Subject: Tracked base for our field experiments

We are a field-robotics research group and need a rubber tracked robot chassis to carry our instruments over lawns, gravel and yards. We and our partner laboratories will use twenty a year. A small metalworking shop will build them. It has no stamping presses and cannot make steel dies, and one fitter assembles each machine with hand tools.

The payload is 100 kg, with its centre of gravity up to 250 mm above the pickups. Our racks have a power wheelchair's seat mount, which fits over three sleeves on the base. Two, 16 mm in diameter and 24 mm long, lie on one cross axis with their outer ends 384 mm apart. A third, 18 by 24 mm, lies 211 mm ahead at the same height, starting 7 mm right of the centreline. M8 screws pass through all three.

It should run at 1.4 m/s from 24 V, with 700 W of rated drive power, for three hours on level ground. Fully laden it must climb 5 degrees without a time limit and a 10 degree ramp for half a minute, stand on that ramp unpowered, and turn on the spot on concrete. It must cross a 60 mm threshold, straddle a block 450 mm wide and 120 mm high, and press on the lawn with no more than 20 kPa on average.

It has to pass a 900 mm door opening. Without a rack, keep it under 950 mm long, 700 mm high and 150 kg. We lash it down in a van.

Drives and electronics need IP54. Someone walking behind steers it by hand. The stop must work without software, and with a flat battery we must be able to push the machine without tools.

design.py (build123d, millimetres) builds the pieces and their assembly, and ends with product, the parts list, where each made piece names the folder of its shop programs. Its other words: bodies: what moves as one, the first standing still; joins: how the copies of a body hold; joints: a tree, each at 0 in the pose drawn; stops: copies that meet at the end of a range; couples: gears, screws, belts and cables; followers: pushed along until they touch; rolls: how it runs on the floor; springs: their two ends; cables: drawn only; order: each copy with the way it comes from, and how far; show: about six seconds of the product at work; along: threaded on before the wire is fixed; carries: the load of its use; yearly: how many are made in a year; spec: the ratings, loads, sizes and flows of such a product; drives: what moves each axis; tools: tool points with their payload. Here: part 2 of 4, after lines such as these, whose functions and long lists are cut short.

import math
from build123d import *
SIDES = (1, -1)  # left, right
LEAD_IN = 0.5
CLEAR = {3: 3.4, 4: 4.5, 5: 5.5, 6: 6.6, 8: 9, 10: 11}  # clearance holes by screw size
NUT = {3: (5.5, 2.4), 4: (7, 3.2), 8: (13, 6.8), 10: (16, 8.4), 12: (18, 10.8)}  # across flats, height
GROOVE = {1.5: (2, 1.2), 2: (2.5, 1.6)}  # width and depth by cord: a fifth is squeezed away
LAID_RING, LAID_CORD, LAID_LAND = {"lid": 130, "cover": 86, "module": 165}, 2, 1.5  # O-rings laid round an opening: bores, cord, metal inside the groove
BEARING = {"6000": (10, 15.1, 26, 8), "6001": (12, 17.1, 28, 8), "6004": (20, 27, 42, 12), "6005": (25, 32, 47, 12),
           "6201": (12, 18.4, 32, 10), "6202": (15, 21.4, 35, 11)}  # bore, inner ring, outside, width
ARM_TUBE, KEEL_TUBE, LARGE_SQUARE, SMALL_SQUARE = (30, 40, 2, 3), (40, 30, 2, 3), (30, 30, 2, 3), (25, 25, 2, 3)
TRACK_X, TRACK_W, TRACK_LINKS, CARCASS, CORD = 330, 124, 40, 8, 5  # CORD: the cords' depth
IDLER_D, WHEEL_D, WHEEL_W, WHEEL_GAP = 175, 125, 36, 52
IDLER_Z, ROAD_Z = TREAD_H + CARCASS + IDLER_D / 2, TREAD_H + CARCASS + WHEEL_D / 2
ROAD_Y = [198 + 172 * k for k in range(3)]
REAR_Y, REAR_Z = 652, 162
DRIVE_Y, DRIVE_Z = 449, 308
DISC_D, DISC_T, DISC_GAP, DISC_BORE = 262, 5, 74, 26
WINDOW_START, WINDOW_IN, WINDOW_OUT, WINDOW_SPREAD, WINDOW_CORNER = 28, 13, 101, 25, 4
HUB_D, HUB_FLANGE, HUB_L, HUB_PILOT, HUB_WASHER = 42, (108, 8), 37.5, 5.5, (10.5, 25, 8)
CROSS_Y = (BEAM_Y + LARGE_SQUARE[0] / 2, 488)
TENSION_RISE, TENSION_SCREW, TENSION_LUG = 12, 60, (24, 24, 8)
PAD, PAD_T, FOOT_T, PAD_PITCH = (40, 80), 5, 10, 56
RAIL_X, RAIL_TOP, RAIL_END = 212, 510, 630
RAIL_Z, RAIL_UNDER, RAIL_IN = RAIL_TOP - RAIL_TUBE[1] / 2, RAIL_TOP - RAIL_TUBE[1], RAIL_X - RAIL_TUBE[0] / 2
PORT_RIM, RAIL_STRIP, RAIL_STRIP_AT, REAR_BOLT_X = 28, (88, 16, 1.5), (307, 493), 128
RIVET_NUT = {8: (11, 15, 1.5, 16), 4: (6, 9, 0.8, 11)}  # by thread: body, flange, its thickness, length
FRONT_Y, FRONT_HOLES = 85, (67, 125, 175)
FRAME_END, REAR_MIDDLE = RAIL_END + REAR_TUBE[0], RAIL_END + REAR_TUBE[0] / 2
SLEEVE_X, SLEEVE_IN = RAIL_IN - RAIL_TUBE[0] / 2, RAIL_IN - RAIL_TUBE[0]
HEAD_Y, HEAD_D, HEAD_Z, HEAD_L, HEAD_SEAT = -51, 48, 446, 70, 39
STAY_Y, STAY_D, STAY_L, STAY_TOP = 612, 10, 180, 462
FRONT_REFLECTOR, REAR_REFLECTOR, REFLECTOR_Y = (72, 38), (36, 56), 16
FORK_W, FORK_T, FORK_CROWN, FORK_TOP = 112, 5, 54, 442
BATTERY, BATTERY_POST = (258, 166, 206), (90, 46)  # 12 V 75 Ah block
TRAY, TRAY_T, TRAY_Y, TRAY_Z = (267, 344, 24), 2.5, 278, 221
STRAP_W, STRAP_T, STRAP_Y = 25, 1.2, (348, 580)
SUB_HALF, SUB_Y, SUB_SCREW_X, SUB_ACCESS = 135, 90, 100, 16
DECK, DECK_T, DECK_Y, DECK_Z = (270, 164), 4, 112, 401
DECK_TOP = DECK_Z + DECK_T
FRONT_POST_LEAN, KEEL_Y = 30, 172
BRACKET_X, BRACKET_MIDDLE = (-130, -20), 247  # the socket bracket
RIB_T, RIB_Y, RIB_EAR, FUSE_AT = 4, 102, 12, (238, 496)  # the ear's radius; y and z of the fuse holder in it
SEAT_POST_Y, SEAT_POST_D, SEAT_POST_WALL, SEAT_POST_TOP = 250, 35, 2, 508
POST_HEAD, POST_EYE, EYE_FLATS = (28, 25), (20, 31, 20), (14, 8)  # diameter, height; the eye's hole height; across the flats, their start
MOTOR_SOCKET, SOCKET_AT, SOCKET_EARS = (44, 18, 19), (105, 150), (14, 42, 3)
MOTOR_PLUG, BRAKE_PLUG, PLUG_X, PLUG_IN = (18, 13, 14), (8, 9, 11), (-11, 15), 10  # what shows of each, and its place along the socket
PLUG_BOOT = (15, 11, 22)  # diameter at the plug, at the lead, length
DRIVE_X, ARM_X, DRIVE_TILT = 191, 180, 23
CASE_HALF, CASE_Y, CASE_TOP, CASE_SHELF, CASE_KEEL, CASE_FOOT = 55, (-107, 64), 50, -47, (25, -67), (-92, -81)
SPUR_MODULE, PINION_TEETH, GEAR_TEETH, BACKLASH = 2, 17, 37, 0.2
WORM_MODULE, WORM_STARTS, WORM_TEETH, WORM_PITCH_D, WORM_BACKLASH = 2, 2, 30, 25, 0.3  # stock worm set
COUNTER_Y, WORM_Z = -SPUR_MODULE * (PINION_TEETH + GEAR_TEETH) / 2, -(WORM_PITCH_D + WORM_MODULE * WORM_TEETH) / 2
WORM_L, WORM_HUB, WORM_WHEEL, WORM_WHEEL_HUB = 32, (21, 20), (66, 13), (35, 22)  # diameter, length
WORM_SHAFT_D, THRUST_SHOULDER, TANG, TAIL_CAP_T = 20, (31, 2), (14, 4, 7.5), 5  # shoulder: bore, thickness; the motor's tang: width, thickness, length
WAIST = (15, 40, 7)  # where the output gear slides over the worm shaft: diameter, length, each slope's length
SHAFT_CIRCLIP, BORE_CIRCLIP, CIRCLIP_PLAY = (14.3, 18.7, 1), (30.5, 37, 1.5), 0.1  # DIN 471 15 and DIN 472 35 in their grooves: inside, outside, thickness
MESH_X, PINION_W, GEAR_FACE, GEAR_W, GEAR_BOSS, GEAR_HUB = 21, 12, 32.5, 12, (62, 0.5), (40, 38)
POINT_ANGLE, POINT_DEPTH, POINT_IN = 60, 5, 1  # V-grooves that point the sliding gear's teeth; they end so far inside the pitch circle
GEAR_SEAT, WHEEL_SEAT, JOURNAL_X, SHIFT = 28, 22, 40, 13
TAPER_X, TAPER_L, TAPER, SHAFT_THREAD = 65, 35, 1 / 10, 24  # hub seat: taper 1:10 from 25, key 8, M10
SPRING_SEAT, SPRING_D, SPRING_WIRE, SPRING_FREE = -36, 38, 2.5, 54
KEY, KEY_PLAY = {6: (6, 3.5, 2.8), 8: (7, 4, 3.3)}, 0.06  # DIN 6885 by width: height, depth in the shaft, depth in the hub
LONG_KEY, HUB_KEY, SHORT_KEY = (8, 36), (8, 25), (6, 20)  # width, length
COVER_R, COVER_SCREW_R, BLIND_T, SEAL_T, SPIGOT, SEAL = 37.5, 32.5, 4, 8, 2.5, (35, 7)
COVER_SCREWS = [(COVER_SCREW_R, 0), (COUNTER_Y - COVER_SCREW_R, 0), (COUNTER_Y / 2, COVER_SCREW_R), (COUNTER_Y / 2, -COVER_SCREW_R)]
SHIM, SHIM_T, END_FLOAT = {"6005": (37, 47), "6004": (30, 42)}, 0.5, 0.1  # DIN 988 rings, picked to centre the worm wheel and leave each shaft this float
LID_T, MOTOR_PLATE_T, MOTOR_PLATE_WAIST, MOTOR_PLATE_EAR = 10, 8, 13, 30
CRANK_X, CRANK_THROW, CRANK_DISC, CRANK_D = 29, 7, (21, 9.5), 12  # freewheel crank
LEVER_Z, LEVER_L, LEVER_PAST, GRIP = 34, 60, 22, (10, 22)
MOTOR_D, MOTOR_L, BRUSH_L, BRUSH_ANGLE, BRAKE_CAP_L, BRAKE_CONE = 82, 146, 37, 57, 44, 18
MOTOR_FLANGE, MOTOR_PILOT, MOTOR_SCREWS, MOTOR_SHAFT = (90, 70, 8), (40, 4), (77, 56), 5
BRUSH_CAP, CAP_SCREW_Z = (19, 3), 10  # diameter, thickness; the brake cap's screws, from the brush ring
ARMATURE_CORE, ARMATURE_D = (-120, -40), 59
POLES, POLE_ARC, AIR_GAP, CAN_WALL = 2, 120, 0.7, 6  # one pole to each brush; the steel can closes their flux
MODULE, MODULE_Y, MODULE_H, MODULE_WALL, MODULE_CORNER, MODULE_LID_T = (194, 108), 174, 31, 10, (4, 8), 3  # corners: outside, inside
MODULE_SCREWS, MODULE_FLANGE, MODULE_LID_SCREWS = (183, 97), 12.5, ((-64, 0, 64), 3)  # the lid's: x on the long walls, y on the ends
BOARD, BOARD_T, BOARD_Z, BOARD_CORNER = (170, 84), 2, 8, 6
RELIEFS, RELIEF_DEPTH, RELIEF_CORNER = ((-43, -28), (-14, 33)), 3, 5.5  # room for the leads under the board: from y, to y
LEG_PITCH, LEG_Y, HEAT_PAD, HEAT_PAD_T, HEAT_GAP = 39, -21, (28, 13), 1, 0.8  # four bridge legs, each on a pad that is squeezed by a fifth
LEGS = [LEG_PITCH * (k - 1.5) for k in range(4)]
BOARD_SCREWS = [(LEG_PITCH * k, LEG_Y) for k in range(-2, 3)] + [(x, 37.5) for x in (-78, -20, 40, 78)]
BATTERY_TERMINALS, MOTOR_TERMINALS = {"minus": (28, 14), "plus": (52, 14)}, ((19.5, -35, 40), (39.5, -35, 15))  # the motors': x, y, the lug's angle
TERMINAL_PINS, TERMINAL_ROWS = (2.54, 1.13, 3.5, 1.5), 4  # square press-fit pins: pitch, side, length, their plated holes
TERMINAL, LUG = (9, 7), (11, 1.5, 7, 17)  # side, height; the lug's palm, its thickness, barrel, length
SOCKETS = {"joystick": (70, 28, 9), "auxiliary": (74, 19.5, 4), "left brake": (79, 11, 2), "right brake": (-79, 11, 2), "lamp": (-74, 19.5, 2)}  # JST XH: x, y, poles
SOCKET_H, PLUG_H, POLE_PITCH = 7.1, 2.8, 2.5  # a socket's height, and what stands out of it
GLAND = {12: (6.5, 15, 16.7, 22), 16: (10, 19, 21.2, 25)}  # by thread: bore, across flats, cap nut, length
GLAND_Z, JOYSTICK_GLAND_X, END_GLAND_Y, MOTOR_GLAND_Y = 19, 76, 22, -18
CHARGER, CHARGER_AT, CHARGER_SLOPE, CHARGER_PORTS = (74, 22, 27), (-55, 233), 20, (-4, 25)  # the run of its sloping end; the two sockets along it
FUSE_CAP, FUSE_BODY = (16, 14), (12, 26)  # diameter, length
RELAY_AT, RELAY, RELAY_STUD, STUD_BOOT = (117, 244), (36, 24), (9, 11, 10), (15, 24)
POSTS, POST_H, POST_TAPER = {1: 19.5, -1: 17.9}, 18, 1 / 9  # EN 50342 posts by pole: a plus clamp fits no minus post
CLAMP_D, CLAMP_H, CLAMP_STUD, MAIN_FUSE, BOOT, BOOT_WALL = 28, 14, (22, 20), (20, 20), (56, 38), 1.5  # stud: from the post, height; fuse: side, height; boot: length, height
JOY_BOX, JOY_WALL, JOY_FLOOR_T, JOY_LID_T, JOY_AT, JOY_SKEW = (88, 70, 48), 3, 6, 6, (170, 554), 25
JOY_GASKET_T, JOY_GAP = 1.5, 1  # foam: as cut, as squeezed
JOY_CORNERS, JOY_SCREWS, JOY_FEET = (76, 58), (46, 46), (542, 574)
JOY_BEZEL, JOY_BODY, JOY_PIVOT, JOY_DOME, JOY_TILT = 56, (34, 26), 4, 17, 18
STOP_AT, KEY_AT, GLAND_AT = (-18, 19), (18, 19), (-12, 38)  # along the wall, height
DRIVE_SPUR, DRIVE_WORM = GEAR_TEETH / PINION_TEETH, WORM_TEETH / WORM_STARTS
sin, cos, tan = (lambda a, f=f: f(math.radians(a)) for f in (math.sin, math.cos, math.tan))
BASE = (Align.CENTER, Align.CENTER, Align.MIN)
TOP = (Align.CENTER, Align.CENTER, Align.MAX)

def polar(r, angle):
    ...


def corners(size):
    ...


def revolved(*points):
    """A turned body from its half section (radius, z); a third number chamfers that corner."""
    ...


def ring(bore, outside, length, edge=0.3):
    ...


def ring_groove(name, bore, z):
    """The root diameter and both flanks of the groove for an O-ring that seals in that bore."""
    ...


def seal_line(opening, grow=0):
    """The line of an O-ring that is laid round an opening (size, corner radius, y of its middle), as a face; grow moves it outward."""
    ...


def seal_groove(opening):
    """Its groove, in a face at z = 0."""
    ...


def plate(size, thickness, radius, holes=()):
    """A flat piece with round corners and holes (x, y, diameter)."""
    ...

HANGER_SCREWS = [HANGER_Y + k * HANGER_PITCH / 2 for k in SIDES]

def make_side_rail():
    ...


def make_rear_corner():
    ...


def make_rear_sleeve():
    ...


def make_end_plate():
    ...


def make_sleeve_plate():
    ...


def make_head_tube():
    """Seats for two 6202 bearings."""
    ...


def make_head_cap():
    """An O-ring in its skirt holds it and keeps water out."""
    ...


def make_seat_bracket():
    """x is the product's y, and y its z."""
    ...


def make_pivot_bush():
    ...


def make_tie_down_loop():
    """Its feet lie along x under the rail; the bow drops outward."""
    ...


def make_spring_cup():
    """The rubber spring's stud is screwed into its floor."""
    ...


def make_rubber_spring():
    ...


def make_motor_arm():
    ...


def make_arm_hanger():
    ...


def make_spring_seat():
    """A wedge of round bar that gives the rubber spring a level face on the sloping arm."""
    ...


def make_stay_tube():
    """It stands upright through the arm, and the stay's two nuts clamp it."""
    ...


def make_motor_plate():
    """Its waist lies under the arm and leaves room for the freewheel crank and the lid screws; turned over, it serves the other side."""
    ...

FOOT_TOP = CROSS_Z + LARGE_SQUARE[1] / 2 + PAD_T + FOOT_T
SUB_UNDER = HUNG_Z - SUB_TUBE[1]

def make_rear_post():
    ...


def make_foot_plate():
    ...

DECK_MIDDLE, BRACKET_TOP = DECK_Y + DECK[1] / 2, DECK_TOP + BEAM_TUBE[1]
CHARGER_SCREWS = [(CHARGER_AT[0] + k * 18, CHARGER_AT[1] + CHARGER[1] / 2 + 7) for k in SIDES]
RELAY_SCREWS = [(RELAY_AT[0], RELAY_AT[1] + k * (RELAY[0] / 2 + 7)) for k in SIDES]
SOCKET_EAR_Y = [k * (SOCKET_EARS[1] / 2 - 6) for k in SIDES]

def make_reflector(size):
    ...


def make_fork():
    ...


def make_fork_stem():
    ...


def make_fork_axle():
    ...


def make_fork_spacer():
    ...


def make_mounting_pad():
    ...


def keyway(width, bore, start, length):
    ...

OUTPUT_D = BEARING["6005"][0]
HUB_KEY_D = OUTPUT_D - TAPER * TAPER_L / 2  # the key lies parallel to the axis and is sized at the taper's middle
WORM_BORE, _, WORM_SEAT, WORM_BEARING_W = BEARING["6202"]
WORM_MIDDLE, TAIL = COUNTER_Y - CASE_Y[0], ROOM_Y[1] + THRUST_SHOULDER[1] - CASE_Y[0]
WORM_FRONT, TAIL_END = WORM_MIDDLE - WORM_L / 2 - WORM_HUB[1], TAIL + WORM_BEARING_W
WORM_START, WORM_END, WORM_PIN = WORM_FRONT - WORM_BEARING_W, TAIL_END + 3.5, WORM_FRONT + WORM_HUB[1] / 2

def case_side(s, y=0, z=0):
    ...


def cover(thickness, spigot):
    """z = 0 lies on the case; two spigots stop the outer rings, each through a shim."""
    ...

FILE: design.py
def make_blind_cover():
    with BuildPart() as part:
        add(cover(BLIND_T, SPIGOT - END_FLOAT))
        with Locations(*[(z, y, BLIND_T) for y, z in COVER_SCREWS]):
            CounterSinkHole(CLEAR[4] / 2, 4.5, counter_sink_angle=90)
    return part.part


def make_seal_cover():
    with BuildPart() as part:
        add(cover(SEAL_T, SPIGOT))
        Cylinder(SEAL[0] / 2, SEAL[1], align=BASE, mode=Mode.SUBTRACT)
        Hole(SEAL[0] / 2 - 3)
        with Locations(*[(z, y) for y, z in COVER_SCREWS]):
            Hole(CLEAR[4] / 2)
    return part.part


def gear_outline(module, teeth):
    """Involute teeth of 20 degrees, the first on +x."""
    pitch = module * teeth / 2
    base, tip, root = pitch * cos(20), pitch + module, pitch - 1.25 * module
    involute = lambda a: math.tan(a) - a
    half = lambda r: math.degrees(math.pi / teeth / 2 - BACKLASH / pitch / 2 + involute(math.radians(20)) - involute(math.acos(min(base / r, 1))))
    radii = [max(base, root) + (tip - max(base, root)) * f for f in (0, 0.1, 0.3, 0.6, 1)]
    with BuildSketch() as outline:
        with BuildLine():
            for a in (360 * k / teeth for k in range(teeth)):
                for way in SIDES:
                    Spline(*[polar(r, a + way * half(r)) for r in radii])
                    if base > root:
                        Line(polar(root, a + way * half(base)), polar(base, a + way * half(base)))
                CenterArc((0, 0), tip, a - half(tip), 2 * half(tip))
                CenterArc((0, 0), root, a + half(root), 360 / teeth - 2 * half(root))
        make_face()
    return outline.sketch


def key_seat(key, d, start):
    """A round-ended keyway on the +x side of a shaft."""
    width, length = key
    with BuildPart() as part:
        with BuildSketch(Plane.YZ.offset(d / 2 - KEY[width][1])):
            with Locations((0, start + length / 2)):
                SlotOverall(length, width, rotation=90)
        extrude(amount=d)
    return part.part


COUNTER_D, JOURNAL_W = BEARING["6004"][0], BEARING["6004"][3]
JOURNAL_END, JOURNAL_FIT = JOURNAL_X + JOURNAL_W, 0.014  # m5
GEAR_END = GEAR_FACE + GEAR_BOSS[1]
GEAR_BACK = GEAR_END - GEAR_HUB[1]
GEAR_STOP = GEAR_BACK - SHIFT - 0.5
WHEEL_FACE = WORM_WHEEL[1] / 2
WHEEL_BACK = WHEEL_FACE - WORM_WHEEL_HUB[1]
TAPER_END = TAPER_X + TAPER_L
GEAR_KEY_SEAT, HUB_KEY_SEAT, WHEEL_KEY_SEAT = (LONG_KEY, GEAR_SEAT, GEAR_BACK + 0.5), (HUB_KEY, HUB_KEY_D, TAPER_X + 7), (SHORT_KEY, WHEEL_SEAT, WHEEL_BACK + 1)
RELIEF = (7.6, 2.65)  # behind the M10 thread: diameter, width


def output_shaft_blank():
    j, shoulder, collar, seat, end = (OUTPUT_D + JOURNAL_FIT) / 2, OUTPUT_D / 2 + 3, SPRING_D / 2 + 1, GEAR_SEAT / 2 - 0.02, TAPER_END + SHAFT_THREAD
    return revolved((0, -JOURNAL_END), (j, -JOURNAL_END, 1), (j, -JOURNAL_X), (shoulder, -JOURNAL_X), (shoulder, 1 - JOURNAL_X), (collar, 1 - JOURNAL_X, LEAD_IN), (collar, SPRING_SEAT, LEAD_IN),
                    (shoulder, SPRING_SEAT), (shoulder, GEAR_STOP), (seat, GEAR_STOP), (seat, GEAR_END, 0.3), (j, GEAR_END), (j, TAPER_X), ((OUTPUT_D - TAPER * TAPER_L) / 2, TAPER_END, LEAD_IN),
                    (RELIEF[0] / 2, TAPER_END), (RELIEF[0] / 2, TAPER_END + RELIEF[1]), (5, TAPER_END + RELIEF[1]), (5, end, 1), (0, end))


def make_output_shaft():
    """From bar that is bought quenched and tempered."""
    with BuildPart() as part:
        add(output_shaft_blank())
        for seat in (GEAR_KEY_SEAT, HUB_KEY_SEAT):
            add(key_seat(*seat), mode=Mode.SUBTRACT)
    return part.part


def countershaft_blank(pinion_r):
    j, shoulder, seat, back = (COUNTER_D + JOURNAL_FIT) / 2, COUNTER_D / 2 + 3, WHEEL_SEAT / 2 - 0.01, WHEEL_BACK + 0.5
    return revolved((0, -JOURNAL_END), (j, -JOURNAL_END, 1), (j, back), (seat, back, 0.3), (seat, WHEEL_FACE), (shoulder, WHEEL_FACE), (shoulder, MESH_X), (pinion_r, MESH_X), (pinion_r, MESH_X + PINION_W),
                    (shoulder, MESH_X + PINION_W), (shoulder, JOURNAL_X), (j, JOURNAL_X), (j, JOURNAL_END, 1), (0, JOURNAL_END))


def make_countershaft():
    with BuildPart() as part:
        add(countershaft_blank(14))
        extrude(Plane.XY.offset(MESH_X) * gear_outline(SPUR_MODULE, PINION_TEETH), amount=PINION_W)
        add(key_seat(*WHEEL_KEY_SEAT), mode=Mode.SUBTRACT)
    return part.part


GEAR_R = SPUR_MODULE * GEAR_TEETH / 2


def make_output_gear():
    """It slides on its key. The crank pushes on the boss, and the hub is too long to cock; the tooth ends that enter the pinion are pointed."""
    mouth, run = 2 * POINT_DEPTH * tan(POINT_ANGLE / 2), 3 * SPUR_MODULE
    with BuildPart() as groove:
        with BuildSketch(Plane.XY.offset(GEAR_FACE)):
            with Locations((GEAR_R - POINT_IN + run / 2, 0)):
                SlotCenterToCenter(run, mouth)
        extrude(amount=1 - POINT_DEPTH, taper=POINT_ANGLE / 2)
    with BuildPart() as part:
        extrude(Plane.XY.offset(GEAR_FACE) * gear_outline(SPUR_MODULE, GEAR_TEETH), amount=-GEAR_W)
        with PolarLocations(0, GEAR_TEETH, 180 / GEAR_TEETH):
            add(groove.part, mode=Mode.SUBTRACT)
        with Locations((0, 0, GEAR_END)):
            Cylinder(GEAR_BOSS[0] / 2, GEAR_BOSS[1], align=TOP)
            Cylinder(GEAR_HUB[0] / 2, GEAR_HUB[1], align=TOP)
        with Locations((0, 0, GEAR_END), Plane((0, 0, GEAR_BACK), z_dir=(0, 0, -1))):
            CounterSinkHole(GEAR_SEAT / 2, GEAR_SEAT / 2 + LEAD_IN, counter_sink_angle=90)
        add(keyway(LONG_KEY[0], GEAR_SEAT, GEAR_BACK, GEAR_HUB[1]), mode=Mode.SUBTRACT)
    return part.part


WORM_LEAD = math.pi * WORM_MODULE * WORM_STARTS
WORM_TIP, WORM_ROOT = WORM_PITCH_D / 2 + WORM_MODULE, WORM_PITCH_D / 2 - 1.25 * WORM_MODULE
WORM_HOB = WORM_TIP + WORM_MODULE / 4  # the wheel's hob is a worm with longer teeth


def hobbed_flank(r, z, way):
    """How far round the wheel, in degrees, a flank of the hob reaches at radius r and height z, as the two roll on each other."""
    reach = []
    for swing in (k / 4 for k in range(-160, 161)):
        toward, along = -WORM_Z - r * cos(swing), r * sin(swing)
        if (radius := math.hypot(toward, z)) < WORM_HOB + 0.001:
            half = WORM_LEAD / WORM_STARTS / 4 + WORM_BACKLASH / 2 - (radius - WORM_PITCH_D / 2) * tan(20)
            flank = way * half + WORM_LEAD * math.atan2(z, toward) / math.tau
            reach.append(way * (swing + math.degrees((flank - along) / (WORM_MODULE * WORM_TEETH / 2))))
    return way * max(reach)


def make_worm_wheel():
    """Throated and hobbed to its worm, so that the flanks touch along a line; a tooth lies on +x."""
    with BuildPart() as gap:
        for z in (k * (WHEEL_FACE + 0.5) / 2 for k in range(-2, 3)):
            root = -WORM_Z - math.sqrt(WORM_HOB ** 2 - z ** 2)
            radii = [root + (WORM_WHEEL[0] / 2 + 0.2 - root) * f for f in (0, 0.15, 0.4, 0.7, 1)]
            with BuildSketch(Plane.XY.offset(z)):
                with BuildLine():
                    left, right = (Spline(*[polar(r, hobbed_flank(r, z, way)) for r in radii]) for way in SIDES)
                    for end in (0, 1):
                        Line(left @ end, right @ end)
                make_face()
        loft()
    with BuildPart() as part:
        Cylinder(WORM_WHEEL[0] / 2, WORM_WHEEL[1])
        Torus(-WORM_Z, WORM_PITCH_D / 2 - WORM_MODULE, mode=Mode.SUBTRACT)
        with PolarLocations(0, WORM_TEETH, 180 / WORM_TEETH):
            add(gap.part, mode=Mode.SUBTRACT)
        with Locations((0, 0, WHEEL_FACE)):
            Cylinder(WORM_WHEEL_HUB[0] / 2, WORM_WHEEL_HUB[1], align=TOP)
            CounterSinkHole(WHEEL_SEAT / 2, WHEEL_SEAT / 2 + LEAD_IN, counter_sink_angle=90)
        add(keyway(SHORT_KEY[0], WHEEL_SEAT, WHEEL_BACK, WORM_WHEEL_HUB[1]), mode=Mode.SUBTRACT)
    return part.part


def make_worm():
    """Two starts, right-handed; a groove's middle lies on +x under the countershaft."""
    half = lambda r: WORM_LEAD / WORM_STARTS / 4 + (r - WORM_PITCH_D / 2) * tan(20)
    with BuildPart() as groove:
        with BuildSketch(Plane.XZ):
            Polygon(*[(r, k * half(r)) for r, k in ((WORM_ROOT, -1), (WORM_TIP + 0.3, -1), (WORM_TIP + 0.3, 1), (WORM_ROOT, 1))], align=None)
        sweep(path=Edge.make_helix(WORM_LEAD, WORM_LEAD, WORM_PITCH_D / 2), is_frenet=True)
    with BuildPart() as part:
        with Locations((0, 0, WORM_MIDDLE)):
            Cylinder(WORM_TIP, WORM_L, rotation=(0, 0, 45))
        for start in range(WORM_STARTS):
            for turn in range(-2, 2):
                add(Pos(0, 0, WORM_MIDDLE + turn * WORM_LEAD) * Rot(0, 0, 360 * start / WORM_STARTS) * groove.part, mode=Mode.SUBTRACT)
        with Locations((0, 0, WORM_FRONT)):
            Cylinder(WORM_HUB[0] / 2, WORM_HUB[1], align=BASE)
            Cylinder((WORM_BORE + JOURNAL_FIT) / 2, WORM_HUB[1] + WORM_L, align=BASE, mode=Mode.SUBTRACT)
        with Locations((0, 0, WORM_PIN)):
            Cylinder(2, 2 * WORM_HUB[0], rotation=(0, 90, 0), mode=Mode.SUBTRACT)
    return part.part


WORM_BACK, WORM_JOURNAL = WORM_MIDDLE + WORM_L / 2, WORM_BORE + 0.012  # m5
SHAFT_GROOVE = (SHAFT_CIRCLIP[0], TAIL_END, TAIL_END + SHAFT_CIRCLIP[2] + CIRCLIP_PLAY)
WAIST_LINE = [(d / 2, k * (WAIST[1] / 2 + run) - CASE_Y[0]) for k, d, run in ((-1, WORM_SHAFT_D, WAIST[2]), (-1, WAIST[0], 0), (1, WAIST[0], 0), (1, WORM_SHAFT_D, WAIST[2]))]


def worm_shaft_blank():
    j, r, (root, low, high) = WORM_JOURNAL / 2, WORM_SHAFT_D / 2, SHAFT_GROOVE
    return revolved((0, WORM_START), (j, WORM_START, LEAD_IN), (j, WORM_BACK), (r, WORM_BACK, 0.3), *WAIST_LINE, (r, TAIL, 0.3), (j, TAIL), (j, low), (root / 2, low), (root / 2, high), (j, high),
                    (j, WORM_END, LEAD_IN), (0, WORM_END))


def make_worm_shaft():
    """The motor's tang drives it by a slot, which passes no thrust to the armature."""
    with BuildPart() as part:
        add(worm_shaft_blank())
        with Locations((0, 0, WORM_START)):
            Box(WORM_SHAFT_D, TANG[1] + 0.1, TANG[2], align=BASE, mode=Mode.SUBTRACT)
        with Locations((0, 0, WORM_PIN)):
            Cylinder(2, WORM_SHAFT_D, rotation=(0, 90, 0), mode=Mode.SUBTRACT)
    return part.part


def make_gear_spacer():
    return ring(OUTPUT_D + 0.1, OUTPUT_D + 6, JOURNAL_X - GEAR_END)


def make_wheel_spacer():
    return ring(COUNTER_D + 0.1, COUNTER_D + 6, JOURNAL_X + WHEEL_BACK)


def make_freewheel_spring():
    with BuildPart() as part:
        Cylinder(SPRING_D / 2, GEAR_BACK - SPRING_SEAT, align=BASE)
        Hole(SPRING_D / 2 - SPRING_WIRE)
    return part.part


CRANK_PIN, CRANK_PIN_IN, CLIP = (4, 20), 6.5, (9, 18.5, 1.1)
CRANK_GROOVE = ring_groove("crank", CRANK_D, LID_T / 2)


def crank_blank():
    r, (disc, thick), groove = CRANK_D / 2 - 0.025, CRANK_DISC, LID_T + CLIP[2] + 0.05
    root, low, high = CRANK_GROOVE
    return revolved((0, -thick), (disc / 2, -thick, LEAD_IN), (disc / 2, -0.2, LEAD_IN), (r, -0.2), (r, low), (root / 2, low), (root / 2, high), (r, high),
                    (r, LID_T), (CLIP[0] / 2, LID_T), (CLIP[0] / 2, groove), (r, groove), (r, LEVER_Z + 7, 1), (0, LEVER_Z + 7))


def make_freewheel_crank():
    """Its pin lies near +x and its lever along y; a little over half a turn pushes the output gear out of mesh, and past centre."""
    with BuildPart() as part:
        add(crank_blank())
        with Locations((CRANK_THROW, 0, -CRANK_DISC[1])):
            Cylinder(CRANK_PIN[0] / 2, CRANK_PIN_IN + 0.5, align=BASE, mode=Mode.SUBTRACT)
        with Locations((0, 0, LEVER_Z)):
            Cylinder(3, CRANK_D, rotation=(90, 0, 0), mode=Mode.SUBTRACT)
    return part.part


def make_lever_grip():
    with BuildPart() as part:
        Cylinder(GRIP[0] / 2, GRIP[1], align=BASE)
        fillet(part.edges().sort_by(Axis.Z)[-1], 2)
        Cylinder(3, GRIP[1] - 2, align=BASE, mode=Mode.SUBTRACT)
    return part.part


def seated_key(key, d, start):
    """A key as it lies in its shaft."""
    width, length = key
    with BuildPart() as part:
        with BuildSketch(Plane.YZ.offset(d / 2 - KEY[width][1])):
            with Locations((0, start + length / 2)):
                SlotOverall(length, width, rotation=90)
        extrude(amount=KEY[width][0])
    return part.part


def make_shaft_seal():
    bore, r, width = OUTPUT_D / 2, SEAL[0] / 2, SEAL[1]
    return revolved((bore, 1), (bore + 1.5, 1), (bore + 1.5, width - 2), (r - 1.5, width - 2), (r - 1.5, 0), (r, 0), (r, width, LEAD_IN), (bore + 0.5, width), (bore, width - 3))


def make_sealing_cap():
    r = WORM_SEAT / 2
    return revolved((0, TAIL_CAP_T), (0, TAIL_CAP_T - 1.5), (r - 2, TAIL_CAP_T - 1.5), (r - 2, 0), (r, 0, LEAD_IN), (r, TAIL_CAP_T))


# ---------------------------------------------------------------- Motor and brake (z = 0 is the flange's face)

RING_END = -MOTOR_L - BRUSH_L
FRONT_BEARING_Z, REAR_BEARING_Z = -4 - BEARING["6202"][3], RING_END + 1
BRUSH_Z = -MOTOR_L - BRUSH_L / 2
BRUSH_HOLDERS, CAP_SCREWS = ([Plane((s * r, 0, z), z_dir=(s, 0, 0)) for s in SIDES] for r, z in ((MOTOR_D / 2 + 7, BRUSH_Z + 3), (MOTOR_D / 2, RING_END - CAP_SCREW_Z)))


def make_motor_stator():
    r, seat = MOTOR_D / 2, BEARING["6202"][2] / 2
    with BuildPart() as part:
        add(plate(MOTOR_FLANGE[:2], -MOTOR_FLANGE[2], 6, [(x, y, CLEAR[5]) for x, y in corners(MOTOR_SCREWS)] + [(0, 0, 2 * seat)]))
        add(revolved((7.7, MOTOR_PILOT[1]), (MOTOR_PILOT[0] / 2 - 0.02, MOTOR_PILOT[1], LEAD_IN), (MOTOR_PILOT[0] / 2 - 0.02, -1), (r - 8, -1), (r - 8, -MOTOR_FLANGE[2]), (r, -MOTOR_FLANGE[2]), (r, -MOTOR_L),
                     (r - CAN_WALL, -MOTOR_L), (r - CAN_WALL, FRONT_BEARING_Z), (seat, FRONT_BEARING_Z), (seat, -4), (seat - 4, -4), (seat - 4, -2), (7.7, -2)))
        for k in range(POLES):  # ferrite magnets
            with BuildSketch(Plane.XZ.rotated((0, 0, 360 / POLES * (k + 0.5) - POLE_ARC / 2))):
                with Locations((ARMATURE_D / 2 + AIR_GAP, ARMATURE_CORE[0])):
                    Rectangle(8, ARMATURE_CORE[1] - ARMATURE_CORE[0], align=Align.MIN)
            revolve(axis=Axis.Z, revolution_arc=POLE_ARC)
    return part.part


def make_brush_ring():
    r, seat = MOTOR_D / 2 + 1, BEARING["6000"][2] / 2
    with BuildPart() as part:
        add(revolved((r - 6, -MOTOR_L), (r, -MOTOR_L, 1), (r, RING_END, 1), (seat - 3, RING_END), (seat - 3, REAR_BEARING_Z), (seat, REAR_BEARING_Z), (seat, REAR_BEARING_Z + 8), (r - 6, REAR_BEARING_Z + 8)))
        with Locations(*BRUSH_HOLDERS):
            Cylinder(12, 12, align=TOP)
            with Locations((0, 0, -9.5)):
                Box(10, 12, 22, align=TOP)
            Hole(BRUSH_CAP[0] / 2, BRUSH_CAP[1] + 1)
    return part.part


def make_brush_cap():
    """z = 0 is its holder's rim."""
    with BuildPart() as part:
        with Locations((0, 0, -1)):
            Cylinder(BRUSH_CAP[0] / 2, BRUSH_CAP[1], align=TOP)
            Box(2, 14, 1.5, align=TOP, mode=Mode.SUBTRACT)
    return part.part


def make_armature():
    (low, high), tail = ARMATURE_CORE, RING_END - 12
    with BuildPart() as part:
        add(revolved((0, tail), (5, tail), (5, REAR_BEARING_Z + 8), (7, REAR_BEARING_Z + 8), (7, BRUSH_Z - 7), (16, BRUSH_Z - 7), (16, -MOTOR_L), (24, low - 14), (24, low), (ARMATURE_D / 2, low), (ARMATURE_D / 2, high),
                     (24, high), (24, high + 16, 5), (10, high + 16), (10, FRONT_BEARING_Z), (7.5, FRONT_BEARING_Z), (7.5, MOTOR_SHAFT), (0, MOTOR_SHAFT)))
        with Locations((0, 0, low)):
            with PolarLocations(ARMATURE_D / 2, 16):
                Box(8, 3, high - low, align=BASE, mode=Mode.SUBTRACT)
        with Locations((0, 0, MOTOR_SHAFT)):
            Box(*TANG, align=BASE)
        chamfer(part.faces().sort_by(Axis.Z)[-1].edges(), LEAD_IN)
    return part.part


def make_brake_disc():
    return revolved((5, RING_END - 3), (28, RING_END - 3), (28, RING_END - 7), (9, RING_END - 7), (9, RING_END - 11), (5, RING_END - 11))


def make_brake_magnet():
    """Backing plate, pressure plate and coil cup, on three pillars."""
    with BuildPart() as part:
        add(revolved((8, RING_END), (36, RING_END), (36, RING_END - 2.9), (8, RING_END - 2.9)))
        add(revolved((11, RING_END - 7.1), (36, RING_END - 7.1), (36, RING_END - 34, 1), (7, RING_END - 34), (7, RING_END - 14), (11, RING_END - 14)))
        with Locations((0, 0, RING_END)):
            with PolarLocations(32, 3):
                Cylinder(3, 8, align=TOP)
        with Locations(*CAP_SCREWS):
            Hole(1.5, 9)
    return part.part


def make_brake_cap():
    r, edge = MOTOR_D / 2, RING_END - BRAKE_CAP_L
    tip = edge - BRAKE_CONE
    with BuildPart() as part:
        add(revolved((r - 2, RING_END), (r, RING_END), (r, edge, 3), (r - 9, edge), (9, tip), (6, tip), (6, tip - 4, 1), (0, tip - 4), (0, tip + 2), (8, tip + 2), (r - 10, edge + 2), (r - 4, edge + 2), (r - 2, edge + 4)))
        with Locations(*CAP_SCREWS):
            Hole(CLEAR[3] / 2, 4)
    return part.part


# ---------------------------------------------------------------- Electrics

def make_battery():
    with BuildPart() as part:
        Box(*BATTERY, align=BASE)
        fillet(part.edges().filter_by(Axis.Z), 6)
        chamfer(part.faces().sort_by(Axis.Z)[0].edges(), 2)
        chamfer(part.faces().sort_by(Axis.Z)[-1].edges(), 2)
        for pole, d in POSTS.items():  # plus lies on +x
            with Locations((pole * BATTERY_POST[0], BATTERY_POST[1], BATTERY[2])):
                Cone(d / 2, (d - POST_TAPER * POST_H) / 2, POST_H, align=BASE)
    return part.part


def make_battery_clamp(pole):
    """z = 0 is the foot of its post; the leads' lugs go on an M8 stud."""
    reach, stud = CLAMP_STUD
    with BuildPart() as part:
        with BuildSketch():
            Circle(CLAMP_D / 2)
            with Locations((reach / 2, 0)):
                RectangleRounded(reach + 18, 18, 3)
        extrude(amount=CLAMP_H)
        Cone(POSTS[pole] / 2, (POSTS[pole] - POST_TAPER * POST_H) / 2, POST_H, align=BASE, mode=Mode.SUBTRACT)
        with Locations((reach, 0, CLAMP_H)):
            Cylinder(4, stud, align=BASE)
    return part.part


def make_main_fuse():
    """A square block on the plus clamp's stud, with its insulating nut."""
    side, height = MAIN_FUSE
    with BuildPart() as part:
        add(plate((side, side), height / 2, 3, [(0, 0, 8)]))
        with Locations((0, 0, height / 2)):
            add(hexagon(13, height / 2, 8))
    return part.part


def make_terminal_boot():
    """It clips over a clamp with its stud and fuse; the leads leave toward +x."""
    length, height = BOOT
    with BuildPart() as part:
        for grow, mode in ((BOOT_WALL, Mode.ADD), (0, Mode.SUBTRACT)):
            with BuildSketch():
                with Locations(((length - CLAMP_D) / 2, 0)):
                    SlotOverall(length + 2 * grow, CLAMP_D + 2 * grow)
            extrude(amount=height - BOOT_WALL + grow, mode=mode)
        with Locations((length - CLAMP_D / 2, 0, 0)):
            Box(12, 15, CLAMP_H + 16, align=BASE, mode=Mode.SUBTRACT)
    return part.part


def make_battery_strap():
    top = TRAY_T + BATTERY[2]
    with BuildPart() as part:
        with BuildSketch(Plane.XZ) as loop:
            Polygon((-TRAY[0] / 2, 0), (TRAY[0] / 2, 0), (TRAY[0] / 2, TRAY[2]), (BATTERY[0] / 2, top), (-BATTERY[0] / 2, top), (-TRAY[0] / 2, TRAY[2]), align=None)
            inside = loop.sketch
            offset(amount=STRAP_T, kind=Kind.INTERSECTION)
            add(inside, mode=Mode.SUBTRACT)
        extrude(amount=STRAP_W / 2, both=True)
        with Locations((0, 0, top + STRAP_T)):
            Box(36, STRAP_W + 6, 7, align=BASE)  # cam buckle
    return part.part


MODULE_ROOM = (MODULE[0] - 2 * MODULE_WALL, MODULE[1] - 2 * MODULE_WALL), MODULE_CORNER[1], 0
LID_HOLES = [(x, s * (MODULE[1] / 2 - 3)) for x in MODULE_LID_SCREWS[0] for s in SIDES] + [(s * (MODULE[0] / 2 - 3), MODULE_LID_SCREWS[1]) for s in SIDES]
MODULE_TAP, BOARD_TAP, PAD_BED = 6.5, 5, (HEAT_PAD[0] + 2, RELIEFS[1][0] - RELIEFS[0][1] + 12)
# Where the leads come through the walls: thread, the outer face
GLANDS = {name: (12, Plane((x, MODULE[1] / 2, GLAND_Z), z_dir=(0, 1, 0))) for name, x in (*[(pole, p[0]) for pole, p in BATTERY_TERMINALS.items()], ("joystick", JOYSTICK_GLAND_X))}
for s, small, large in zip(SIDES, ("auxiliary", "lamp"), ("left motor", "right motor")):
    GLANDS |= {name: (d, Plane((s * MODULE[0] / 2, y, GLAND_Z), x_dir=(0, 1, 0), z_dir=(s, 0, 0))) for name, d, y in ((small, 12, END_GLAND_Y), (large, 16, MOTOR_GLAND_Y))}


def make_module_base():
    """A sealed tub and the bridges' heat sink. The board lies on its floor, with a screw on both sides of each pad."""
    with BuildPart() as part:
        add(plate(MODULE, MODULE_H, MODULE_CORNER[0]))
        with BuildSketch(Plane.XY.offset(BOARD_Z)):
            RectangleRounded(*MODULE_ROOM[0], MODULE_ROOM[1])
        extrude(amount=MODULE_H, mode=Mode.SUBTRACT)
        with BuildSketch(Plane.XY.offset(BOARD_Z)):
            for front, rear in RELIEFS:
                with Locations((0, (front + rear) / 2)):
                    RectangleRounded(BOARD[0], rear - front, RELIEF_CORNER)
        extrude(amount=-RELIEF_DEPTH, mode=Mode.SUBTRACT)
        with Locations(*[(x, LEG_Y, BOARD_Z) for x in LEGS]):
            Box(*PAD_BED, HEAT_GAP, align=TOP, mode=Mode.SUBTRACT)
        with Locations(*[(x, y, BOARD_Z) for x, y in BOARD_SCREWS]):
            Hole(1.5, BOARD_TAP)
        with Locations((0, 0, MODULE_H)):
            add(seal_groove(MODULE_ROOM), mode=Mode.SUBTRACT)
            with Locations(*LID_HOLES):
                Hole(1.5, MODULE_TAP)
            with Locations(*corners(MODULE_SCREWS)):
                CounterBoreHole(CLEAR[4] / 2, 4, MODULE_H - MODULE_FLANGE)
        for d, face in GLANDS.values():
            with Locations(face):
                Hole(d / 2, MODULE_WALL + MODULE_CORNER[1])
    return part.part


def make_module_cover():
    return plate(MODULE, MODULE_LID_T, MODULE_CORNER[0], [(x, y, CLEAR[3]) for x, y in LID_HOLES])


def make_heat_pad():
    return plate(HEAT_PAD, HEAT_PAD_T, 1)


def make_power_board():
    """After its test it is sprayed with conformal lacquer, with terminals and sockets masked."""
    pitch, _, _, hole = TERMINAL_PINS
    with BuildPart() as part:
        add(plate(BOARD, BOARD_T, BOARD_CORNER, [(x, y, 3.2) for x, y in BOARD_SCREWS]))
        with Locations(*BATTERY_TERMINALS.values(), *[(s * x, y) for s in SIDES for x, y, _ in MOTOR_TERMINALS]):
            with GridLocations(pitch, pitch, TERMINAL_ROWS, TERMINAL_ROWS):
                Hole(hole / 2)
    return part.part


def make_power_terminal():
    (side, height), (pitch, pin, length, _) = TERMINAL, TERMINAL_PINS
    with BuildPart() as part:
        Box(side, side, height, align=BASE)
        with GridLocations(pitch, pitch, TERMINAL_ROWS, TERMINAL_ROWS):
            Box(pin, pin, length, align=TOP)
        with Locations((0, 0, height)):
            Hole(2.5, height - 0.5)
    return part.part


def make_cable_lug():
    """Its barrel points to +x."""
    palm, thickness, barrel, length = LUG
    with BuildPart() as part:
        with BuildSketch():
            Circle(palm / 2)
            Rectangle(length / 2, barrel - 2, align=(Align.MIN, Align.CENTER))
            Circle(5.3 / 2, mode=Mode.SUBTRACT)
        extrude(amount=thickness)
        with Locations(Plane((length, 0, barrel / 2), z_dir=(1, 0, 0))):
            Cylinder(barrel / 2, length - barrel, align=TOP)
            Cylinder(barrel / 2 - 1, length / 2, align=TOP, mode=Mode.SUBTRACT)
    return part.part


def make_lead_plug(poles):
    """The part that stands out of its upright socket; the ribs on one side key it."""
    length = POLE_PITCH * (poles + 1)
    with BuildPart() as part:
        Box(length, 4.1, PLUG_H, align=BASE)
        with Locations(*[(s * (length / 2 - 2), 2.5) for s in SIDES]):
            Box(1, 1, PLUG_H, align=BASE)
    return part.part


def make_charging_socket():
    length, depth, height = CHARGER
    with BuildPart() as part:
        with BuildSketch(Plane.XZ) as face:
            Polygon((-length / 2, 0), (length / 2, 0), (length / 2, height), (CHARGER_SLOPE - length / 2, height), align=None)
            fillet(face.vertices().group_by(Axis.Y)[-1], 3)
        extrude(amount=depth / 2, both=True)
        with Locations((0, depth / 2 + 6, 0)):
            Box(length - 22, 14, 3, align=BASE)
        with Locations(*[(x - CHARGER_AT[0], y - CHARGER_AT[1]) for x, y in CHARGER_SCREWS]):
            Hole(CLEAR[4] / 2)
        with Locations(*[Plane((x, -depth / 2, height / 2), x_dir=(1, 0, 0), z_dir=(0, -1, 0)) for x in CHARGER_PORTS]):
            Box(18, 20, 5, align=BASE)
            with Locations((0, 0, 5)):
                Hole(4.5, 12)
    return part.part


def make_control_fuse():
    """A round panel holder; a hex key turns its bright cap. z = 0 is the panel's face."""
    (cap_d, cap_l), (d, length) = FUSE_CAP, FUSE_BODY
    with BuildPart() as part:
        add(revolved((0, -length), (d / 2, -length, 1), (d / 2, 0), (cap_d / 2 + 1, 0), (cap_d / 2 + 1, 3, LEAD_IN), (cap_d / 2 - 1, 3), (cap_d / 2 - 1, 4), (cap_d / 2, 4), (cap_d / 2, cap_l, 1), (0, cap_l)))
        with BuildSketch(Plane.XY.offset(cap_l)):
            RegularPolygon(2, 6, major_radius=False)
        extrude(amount=-4, mode=Mode.SUBTRACT)
    return part.part


RELAY_STUDS = [Plane((0, s * RELAY_STUD[0], RELAY[1])) for s in SIDES]  # from the battery, to the board

def make_main_relay():
    with BuildPart() as part:
        with BuildSketch():
            SlotCenterPoint((0, 0), (0, RELAY_SCREWS[0][1] - RELAY_AT[1]), 12)
            with Locations(*[(0, y - RELAY_AT[1]) for _, y in RELAY_SCREWS]):
                Circle(CLEAR[4] / 2, mode=Mode.SUBTRACT)
        extrude(amount=3)
        Box(RELAY[0], *RELAY, align=BASE)
        with Locations(*RELAY_STUDS):
            Cylinder(RELAY_STUD[1] / 2, RELAY_STUD[2], align=BASE)
    return part.part


def make_stud_boot():
    (d, length), grip = STUD_BOOT, RELAY_STUD[1] / 2 - 0.4
    return revolved((grip, 0, LEAD_IN), (d / 2, 0), (d / 2, length / 2), (grip + 1, length), (grip - 0.5, length), (grip, length / 2))


def make_motor_socket():
    """It hangs under the deck, at z = 0, and takes the motor's plug and the brake's from below."""
    with BuildPart() as part:
        add(plate(MOTOR_SOCKET[:2], -MOTOR_SOCKET[2], 3))
        add(plate(SOCKET_EARS[:2], -SOCKET_EARS[2], 5, [(0, y, CLEAR[4]) for y in SOCKET_EAR_Y]))
        for x, (width, depth, _) in zip(PLUG_X, (MOTOR_PLUG, BRAKE_PLUG)):
            with Locations((x, 0, -MOTOR_SOCKET[2])):
                Box(width - 3, depth - 3, PLUG_IN, align=BASE, mode=Mode.SUBTRACT)
    return part.part


def make_inline_plug(size):
    """z = 0 is the socket's mouth; a ribbed waist gives the fingers a grip."""
    width, depth, height = size
    with BuildPart() as part:
        add(plate((width, depth), -height, 2))
        with Locations(*[(0, s * depth / 2, -height * k / 3) for s in SIDES for k in (1, 2)]):
            Box(width, 1.6, 1.5, mode=Mode.SUBTRACT)
        Box(width - 3, depth - 3, PLUG_IN, align=BASE)
    return part.part


def make_plug_boot():
    top, tip, length = PLUG_BOOT
    return revolved((5, 0), (top / 2, 0), (top / 2, -length / 3), (tip / 2 + 0.5, -length), (5, -length))


JOY_PLACE = Pos(*JOY_AT, RAIL_TOP) * Rot(0, 0, JOY_SKEW)
JOY_FLOOR = [tuple((JOY_PLACE.inverse() * Pos(SLEEVE_X, y, RAIL_TOP)).position)[:2] for y in JOY_FEET]
GLAND_FACE = Plane((-JOY_BOX[0] / 2, *GLAND_AT), z_dir=(-1, 0, 0))
STOP_FACE, KEY_FACE = (Plane((x, JOY_BOX[1] / 2, z), z_dir=(0, 1, 0)) for x, z in (STOP_AT, KEY_AT))
PILOT = 2.3


def joystick_room():
    with BuildSketch() as room:
        RectangleRounded(JOY_BOX[0] - 2 * JOY_WALL, JOY_BOX[1] - 2 * JOY_WALL, 1.5)
        with Locations(*corners(JOY_CORNERS)):
            Circle(4.5, mode=Mode.SUBTRACT)
    return room.sketch


def make_joystick_box():
    length, width, height = JOY_BOX
    with BuildPart() as part:
        add(plate((length, width), height, 4))
        extrude(Plane.XY.offset(JOY_FLOOR_T) * joystick_room(), amount=height, mode=Mode.SUBTRACT)
        with Locations(*[(x, y, height) for x, y in corners(JOY_CORNERS)]):
            Hole(PILOT / 2, 10)
        with Locations(*[Plane((x, y, 0), z_dir=(0, 0, -1)) for x, y in JOY_FLOOR]):
            CounterBoreHole(CLEAR[4] / 2, RIVET_NUT[4][1] / 2 + 0.5, RIVET_NUT[4][2], JOY_FLOOR_T)
        with Locations(GLAND_FACE):
            Hole(6.25, JOY_WALL)
        with Locations(STOP_FACE, KEY_FACE):
            Hole(8.25, JOY_WALL)
    return part.part


def make_joystick_gasket():
    with BuildPart() as part:
        add(plate(JOY_BOX[:2], JOY_GASKET_T, 4, [(*p, CLEAR[3]) for p in corners(JOY_CORNERS)]))
        extrude(joystick_room(), amount=JOY_GASKET_T, mode=Mode.SUBTRACT)
    return part.part


def make_joystick_lid():
    holes = [(0, 0, JOY_BODY[0] + 1)] + [(*p, CLEAR[3]) for p in corners(JOY_CORNERS)] + [(*p, PILOT) for p in corners(JOY_SCREWS)]
    with BuildPart() as part:
        add(plate(JOY_BOX[:2], JOY_LID_T, 4, holes))
        chamfer(part.faces().sort_by(Axis.Z)[-1].outer_wire().edges(), 1)
    return part.part


def make_joystick_base():
    with BuildPart() as part:
        add(plate((JOY_BEZEL, JOY_BEZEL), 4, 5, [(*p, CLEAR[3]) for p in corners(JOY_SCREWS)]))
        Cylinder(JOY_BODY[0] / 2, JOY_BODY[1] - 8, align=TOP)
        with BuildSketch(Plane.XY.offset(4)):
            RectangleRounded(44, 44, 10)
        extrude(amount=3)
        with Locations((0, 0, JOY_PIVOT)):
            Sphere(JOY_DOME)
    return part.part


def make_joystick_stick():
    """The stick in its bellows."""
    with BuildPart() as part:
        add(revolved((0, 14), (20, 14, 1.5), (20, 20, 2), (12, 23), (16.5, 25, 1), (16.5, 29, 1.5), (8, 32), (11, 34, 1), (11, 37, 1.5), (3, 40), (3, 51), (5.5, 52), (5.5, 57, 1.5), (0, 57)))
        with Locations((0, 0, JOY_PIVOT)):
            Sphere(JOY_DOME + 0.1, mode=Mode.SUBTRACT)
    return part.part


def make_panel_switch():
    return revolved((0, -24), (7, -24), (7, -12), (8, -12), (8, 0), (11, 0), (11, 5, 1), (4.1, 5), (4.1, -6), (0, -6))


def make_stop_button():
    return revolved((0, -3), (4, -3), (4, 8), (13, 8), (13, 15, 3), (0, 15))


def make_switch_key():
    """The key in its barrel."""
    with BuildPart() as part:
        add(revolved((0, -5.9), (4, -5.9), (4, 5), (0, 5)))
        with BuildSketch(Plane.XZ):
            with Locations((0, 7)):
                Rectangle(6, 6)
            with Locations((0, 16)):
                RectangleRounded(18, 14, 5)
        extrude(amount=1, both=True)
    return part.part


def make_cable_gland(d):
    bore, flats, nut, length = GLAND[d]
    with BuildPart() as part:
        add(revolved((bore / 2, -8), (d / 2, -8), (d / 2, 5.5), (nut / 2, 5.5), (nut / 2, length, 3), (bore / 2, length)))
        add(hexagon(flats, 3.5, bore))
    return part.part


# ---------------------------------------------------------------- Standard parts

def screw(d, length, head, height, key, shape="cap"):
    """The head bears on z = 0; a key of 0 gives a cross recess."""
    with BuildPart() as part:
        with BuildSketch(Plane.XZ):
            with BuildLine():
                if shape == "sunk":
                    Polyline((0, 0), (head / 2, 0), (d / 2, -height), (d / 2, -length), (0, -length), close=True)
                else:
                    rim = height * (0.15 if shape == "button" else 0.85)
                    crown = head * (0.22 if shape == "button" else 0.4)
                    Polyline((crown, height), (0, height), (0, -length), (d / 2, -length), (d / 2, 0), (head / 2, 0), (head / 2, rim))
                    RadiusArc((head / 2, rim), (crown, height), -0.55 * head)
            make_face()
        revolve(axis=Axis.Z)
        with BuildSketch(Plane.XY.offset(0 if shape == "sunk" else height)):
            if key:
                RegularPolygon(key / 2, 6, major_radius=False)
            else:
                Rectangle(d, d / 4)
                Rectangle(d / 4, d)
        extrude(amount=-0.6 * height, mode=Mode.SUBTRACT)
    return part.part


def cap_screw(d, length):
    return screw(d, length, *{4: (7, 4, 3), 5: (8.5, 5, 4), 6: (10, 6, 5), 8: (13, 8, 6), 3: (5.5, 3, 2.5)}[d])


def button_screw(d, length):
    return screw(d, length, *{3: (5.7, 1.65, 2), 4: (7.6, 2.2, 2.5), 5: (9.5, 2.75, 3), 6: (10.5, 3.3, 4), 8: (14, 4.4, 5)}[d], "button")


def hexagon(flats, height, bore=0):
    with BuildPart() as part:
        with BuildSketch():
            RegularPolygon(flats / 2, 6, major_radius=False)
        extrude(amount=height)
        add(revolved((bore / 2, 0), (flats * 0.58, 0, flats * 0.07), (flats * 0.58, height, flats * 0.07), (bore / 2, height)), mode=Mode.INTERSECT)
    return part.part


def hex_bolt(length):
    with BuildPart() as part:
        add(hexagon(13, 5.3))
        Cylinder(4, length, align=TOP)
    return part.part


def lock_nut(d):
    flats, height = NUT[d]
    with BuildPart() as part:
        add(hexagon(flats, height, d))
        add(revolved((d / 2, height), (flats * 0.47, height), (flats * 0.4, height + 0.3 * d), (d / 2, height + 0.3 * d)))
    return part.part


def threaded_rod(d, length):
    return revolved((0, 0), (d / 2, 0, d / 10), (d / 2, -length, d / 10), (0, -length))


def washer(bore, outside, thickness):
    with BuildPart() as part:
        Cylinder(outside / 2, thickness, align=BASE)
        Hole(bore / 2)
    return part.part


def inner_ring(name):
    bore, split_d, _, width = BEARING[name]
    return revolved((bore / 2, 0, LEAD_IN), (split_d / 2 - 0.05, 0), (split_d / 2 - 0.05, width), (bore / 2, width, LEAD_IN))


def outer_ring(name):
    _, split_d, outside, width = BEARING[name]
    return revolved((split_d / 2, 0.3), (outside / 2 - 2, 0.3), (outside / 2 - 2, 0), (outside / 2, 0, LEAD_IN), (outside / 2, width, LEAD_IN), (outside / 2 - 2, width), (outside / 2 - 2, width - 0.3), (split_d / 2, width - 0.3))


def spring_pin(d, length):
    """As closed in its drilled hole."""
    return revolved((d / 4, 0), (d / 2, 0, d / 10), (d / 2, length, d / 10), (d / 4, length))


def o_ring(bore, cord):
    with BuildPart() as part:
        Torus((bore + cord) / 2, cord / 2)
    return part.part


def laid_ring(opening):
    """An O-ring as it lies in the groove round that opening."""
    line = seal_line(opening).wire()
    with BuildPart() as part:
        with BuildSketch(Plane(line @ 0, z_dir=line % 0)):
            Circle(LAID_CORD / 2)
        sweep(path=line)
    return part.part


def dowel(d, length):
    return revolved((0, 0), (d / 2, 0, d / 10), (d / 2, length, d / 10), (0, length))


def circlip(inside, outside, thickness):
    with BuildPart() as part:
        add(washer(inside, outside, thickness))
        Box(outside, inside / 5, thickness, align=(Align.MIN, Align.CENTER, Align.MIN), mode=Mode.SUBTRACT)
    return part.part


def e_clip():
    groove, outside, thickness = CLIP
    with BuildPart() as part:
        add(washer(groove, outside, thickness))
        Box(outside, 0.8 * groove, thickness, align=(Align.MIN, Align.CENTER, Align.MIN), mode=Mode.SUBTRACT)
    return part.part


def make_rivet_nut(d):
    body, flange, thickness, length = RIVET_NUT[d]
    return revolved((d / 2, -length), (body / 2, -length), (body / 2, 0), (flange / 2, 0), (flange / 2, thickness, LEAD_IN), (d / 2, thickness))


# ---------------------------------------------------------------- Places

ALONG = Rot(0, 0, 90)  # a tube's axis along y
DOWN, UP, FRONT, REAR = (0, 0, -1), (0, 0, 1), (0, -1, 0), (0, 1, 0)


def facing(point, z_dir, x_dir=None):
    return Plane(point, x_dir=x_dir, z_dir=z_dir).location


def across(s):
    return Rot(0, 90 * s, 0)


def drive(s, x=DRIVE_X):
    return Pos(s * x, DRIVE_Y, DRIVE_Z) * Rot(-DRIVE_TILT, 0, 0)


def on_case(s, z, thickness):
    """A plate over a gear case; on the right it is turned over."""
    return drive(s) * Pos(0, 0, z + thickness / 2) * Rot(0, 90 - 90 * s, 0) * Pos(0, 0, -thickness / 2)


def point(place, x=0, y=0, z=0):
    return [round(v, 3) for v in (place * Pos(x, y, z)).position]


def way(place, x=0, y=0, z=0):
    return [round(v, 5) for v in (place * Pos(x, y, z)).position - place.position]


def shaft_turns(s):
    """How the output shaft, the countershaft and the worm stand, so that the bolt holes and all teeth meet."""
    out = s * (WINDOW_START + 45 + DRIVE_TILT - 90)
    counter = 90 + 180 / PINION_TEETH - DRIVE_SPUR * (out + 90)
    return out, counter, -90 - DRIVE_WORM * s * counter


def output(s):
    return drive(s) * across(s) * Rot(0, 0, shaft_turns(s)[0])


def counter(s):
    return drive(s) * Pos(0, COUNTER_Y, 0) * across(s) * Rot(0, 0, shaft_turns(s)[1])


def motor(s):
    return drive(s) * Pos(0, CASE_Y[0], WORM_Z) * Rot(-90, 0, 0)


def rotor(s):
    return motor(s) * Rot(0, 0, shaft_turns(s)[2])


def crank(s):
    return drive(s) * Pos(s * CRANK_X, 0, CASE_TOP) * Rot(0, 0, 90 - s * (90 - LEVER_PAST))


def lever(s):
    return crank(s) * facing((0, -s * CRANK_D / 2, LEVER_Z), (0, s, 0))


def side_face(s, k):
    """The outer (k = 1) or inner (k = -1) face of a gear case."""
    return drive(s) * case_side(s * k).location


def head(s, z=0):
    return Pos(s * RAIL_X, HEAD_Y, FORK_TOP + z)


def disc(x):
    return Plane.YZ.location * Pos(DRIVE_Y, DRIVE_Z, x)


def socket(s):
    return Pos(s * SOCKET_AT[0], SOCKET_AT[1], DECK_Z) * Rot(0, 0, 90 - 90 * s)


def socket_mouth(s, k):
    """Where the motor's plug (k = 0) and the brake's (k = 1) go in."""
    return socket(s) * Pos(PLUG_X[k], 0, -MOTOR_SOCKET[2])


def cage(s):
    """On the right it is turned over about the line on which a bar and a window both lie."""
    line = WINDOW_START + 90
    return disc(s * HUB_FACE) * Rot(0, 0, line) * Rot(90 - 90 * s, 0, 0) * Rot(0, 0, -line)


def stay(s, z, z_dir=UP):
    return facing((s * ARM_X, STAY_Y, z), z_dir)


FRONT_POST = facing((0, SUB_Y, SUB_UNDER), (0, cos(FRONT_POST_LEAN), sin(FRONT_POST_LEAN)), (0, sin(FRONT_POST_LEAN), -cos(FRONT_POST_LEAN)))
MODULE_PLACE = Pos(0, MODULE_Y, DECK_TOP)
BOARD_PLACE, BOARD_TOP = (MODULE_PLACE * Pos(0, 0, z) for z in (BOARD_Z, BOARD_Z + BOARD_T))
TERMINALS = [BOARD_TOP * Pos(p) * Rot(0, 0, 90) for p in BATTERY_TERMINALS.values()] + [BOARD_TOP * Pos(s * x, y) * Rot(0, 0, 90 - s * (90 - a)) for s in SIDES for x, y, a in MOTOR_TERMINALS]
PLUGS = {name: BOARD_TOP * Pos(x, y, SOCKET_H) for name, (x, y, _) in SOCKETS.items()}
GLAND_PLACES = {name: MODULE_PLACE * face.location for name, (_, face) in GLANDS.items()}
RELAY_PLACE, CHARGER_PLACE, FUSE_PLACE = Pos(*RELAY_AT, DECK_TOP), Pos(*CHARGER_AT, BRACKET_TOP), facing((BRACKET_X[0], *FUSE_AT), (1, 0, 0), REAR)
JOY_TOP = JOY_PLACE * Pos(0, 0, JOY_BOX[2] + JOY_GAP + JOY_LID_T)
STOP_PLACE, KEY_PLACE, GLAND_PLACE = (JOY_PLACE * face.location for face in (STOP_FACE, KEY_FACE, GLAND_FACE))
BATTERIES = [Pos(0, TRAY_Y + TRAY[1] / 2 - k * (BATTERY[1] + 1) / 2, TRAY_Z + TRAY_T) * Rot(0, 0, 90 - 90 * k) for k in SIDES]
# The rear battery is turned round, so that its plus and the front one's minus both lie on the right, where a short link puts them in series
FRONT_PLUS, FRONT_MINUS, REAR_PLUS, REAR_MINUS = (BATTERIES[k] * Pos(pole * BATTERY_POST[0], BATTERY_POST[1], BATTERY[2]) * Rot(0, 0, turn) for k, pole, turn in ((0, 1, -90), (0, -1, 0), (1, 1, 180), (1, -1, 0)))
ON_STUD = Pos(CLAMP_STUD[0], 0, CLAMP_H)
REAR_BOLTS = [Pos(s * REAR_BOLT_X, REAR_MIDDLE, RAIL_TOP) for s in SIDES]
HANGER_NUTS, BEAM_NUTS = ([facing((s * x, y, RAIL_UNDER), DOWN) for s in SIDES for y in ys] for x, ys in ((RAIL_X, HANGER_SCREWS), (SUB_SCREW_X, [FRONT_Y])))
IDLER_AXLES = [(s * TRACK_X, 0, IDLER_Z) for s in SIDES]
WHEEL_AXLES = [(s * TRACK_X, y, z) for s in SIDES for y, z in [(y, ROAD_Z) for y in ROAD_Y] + [(REAR_Y, REAR_Z)]]
IDLERS, WHEELS = ([Pos(p) * across(k) * Pos(0, 0, WHEEL_GAP / 2) for p in axles for k in SIDES] for axles in (IDLER_AXLES, WHEEL_AXLES))
FOOT_BOLTS = [facing((s * ARM_X, CROSS_Y[1] + k * PAD_PITCH / 2, FOOT_TOP - FOOT_T - PAD_T), DOWN) for s in SIDES for k in SIDES]
GUIDE_TOP, GUIDE_SIDE = IDLER_Z + LARGE_SQUARE[1] / 2, TRACK_X - LARGE_SQUARE[0] / 2
TENSION_Z = GUIDE_TOP + TENSION_RISE
EYE_Z = SEAT_POST_TOP + POST_HEAD[1]
HUB_FACE = DRIVE_X + TAPER_X + HUB_L - HUB_PILOT
DISC_OUT = DISC_GAP / 2 + DISC_T
IN_GROOVE = Pos(0, 0, -GROOVE[LAID_CORD][1] / 2)  # an O-ring lies in the middle of its groove


if __name__ == "__main__":
    rail, sleeve, end_plate, sleeve_plate = make_side_rail(), make_rear_sleeve(), make_end_plate(), make_sleeve_plate()
    head_tube, head_cap, seat_bracket, bush = make_head_tube(), make_head_cap(), make_seat_bracket(), make_pivot_bush()
    loop, cup, buffer, arm, motor_plate = make_tie_down_loop(), make_spring_cup(), make_rubber_spring(), make_motor_arm(), make_motor_plate()
    corner, hanger, spring_seat, stay_tube, stay_rod = make_rear_corner(), make_arm_hanger(), make_spring_seat(), make_stay_tube(), threaded_rod(STAY_D, STAY_L)
    rear_post, foot, pad, rivet_nut = make_rear_post(), make_foot_plate(), make_mounting_pad(), {d: make_rivet_nut(d) for d in RIVET_NUT}
    front_reflector, rear_reflector = make_reflector(FRONT_REFLECTOR), make_reflector(REAR_REFLECTOR)
    fork, stem, fork_axle, fork_spacer = make_fork(), make_fork_stem(), make_fork_axle(), make_fork_spacer()
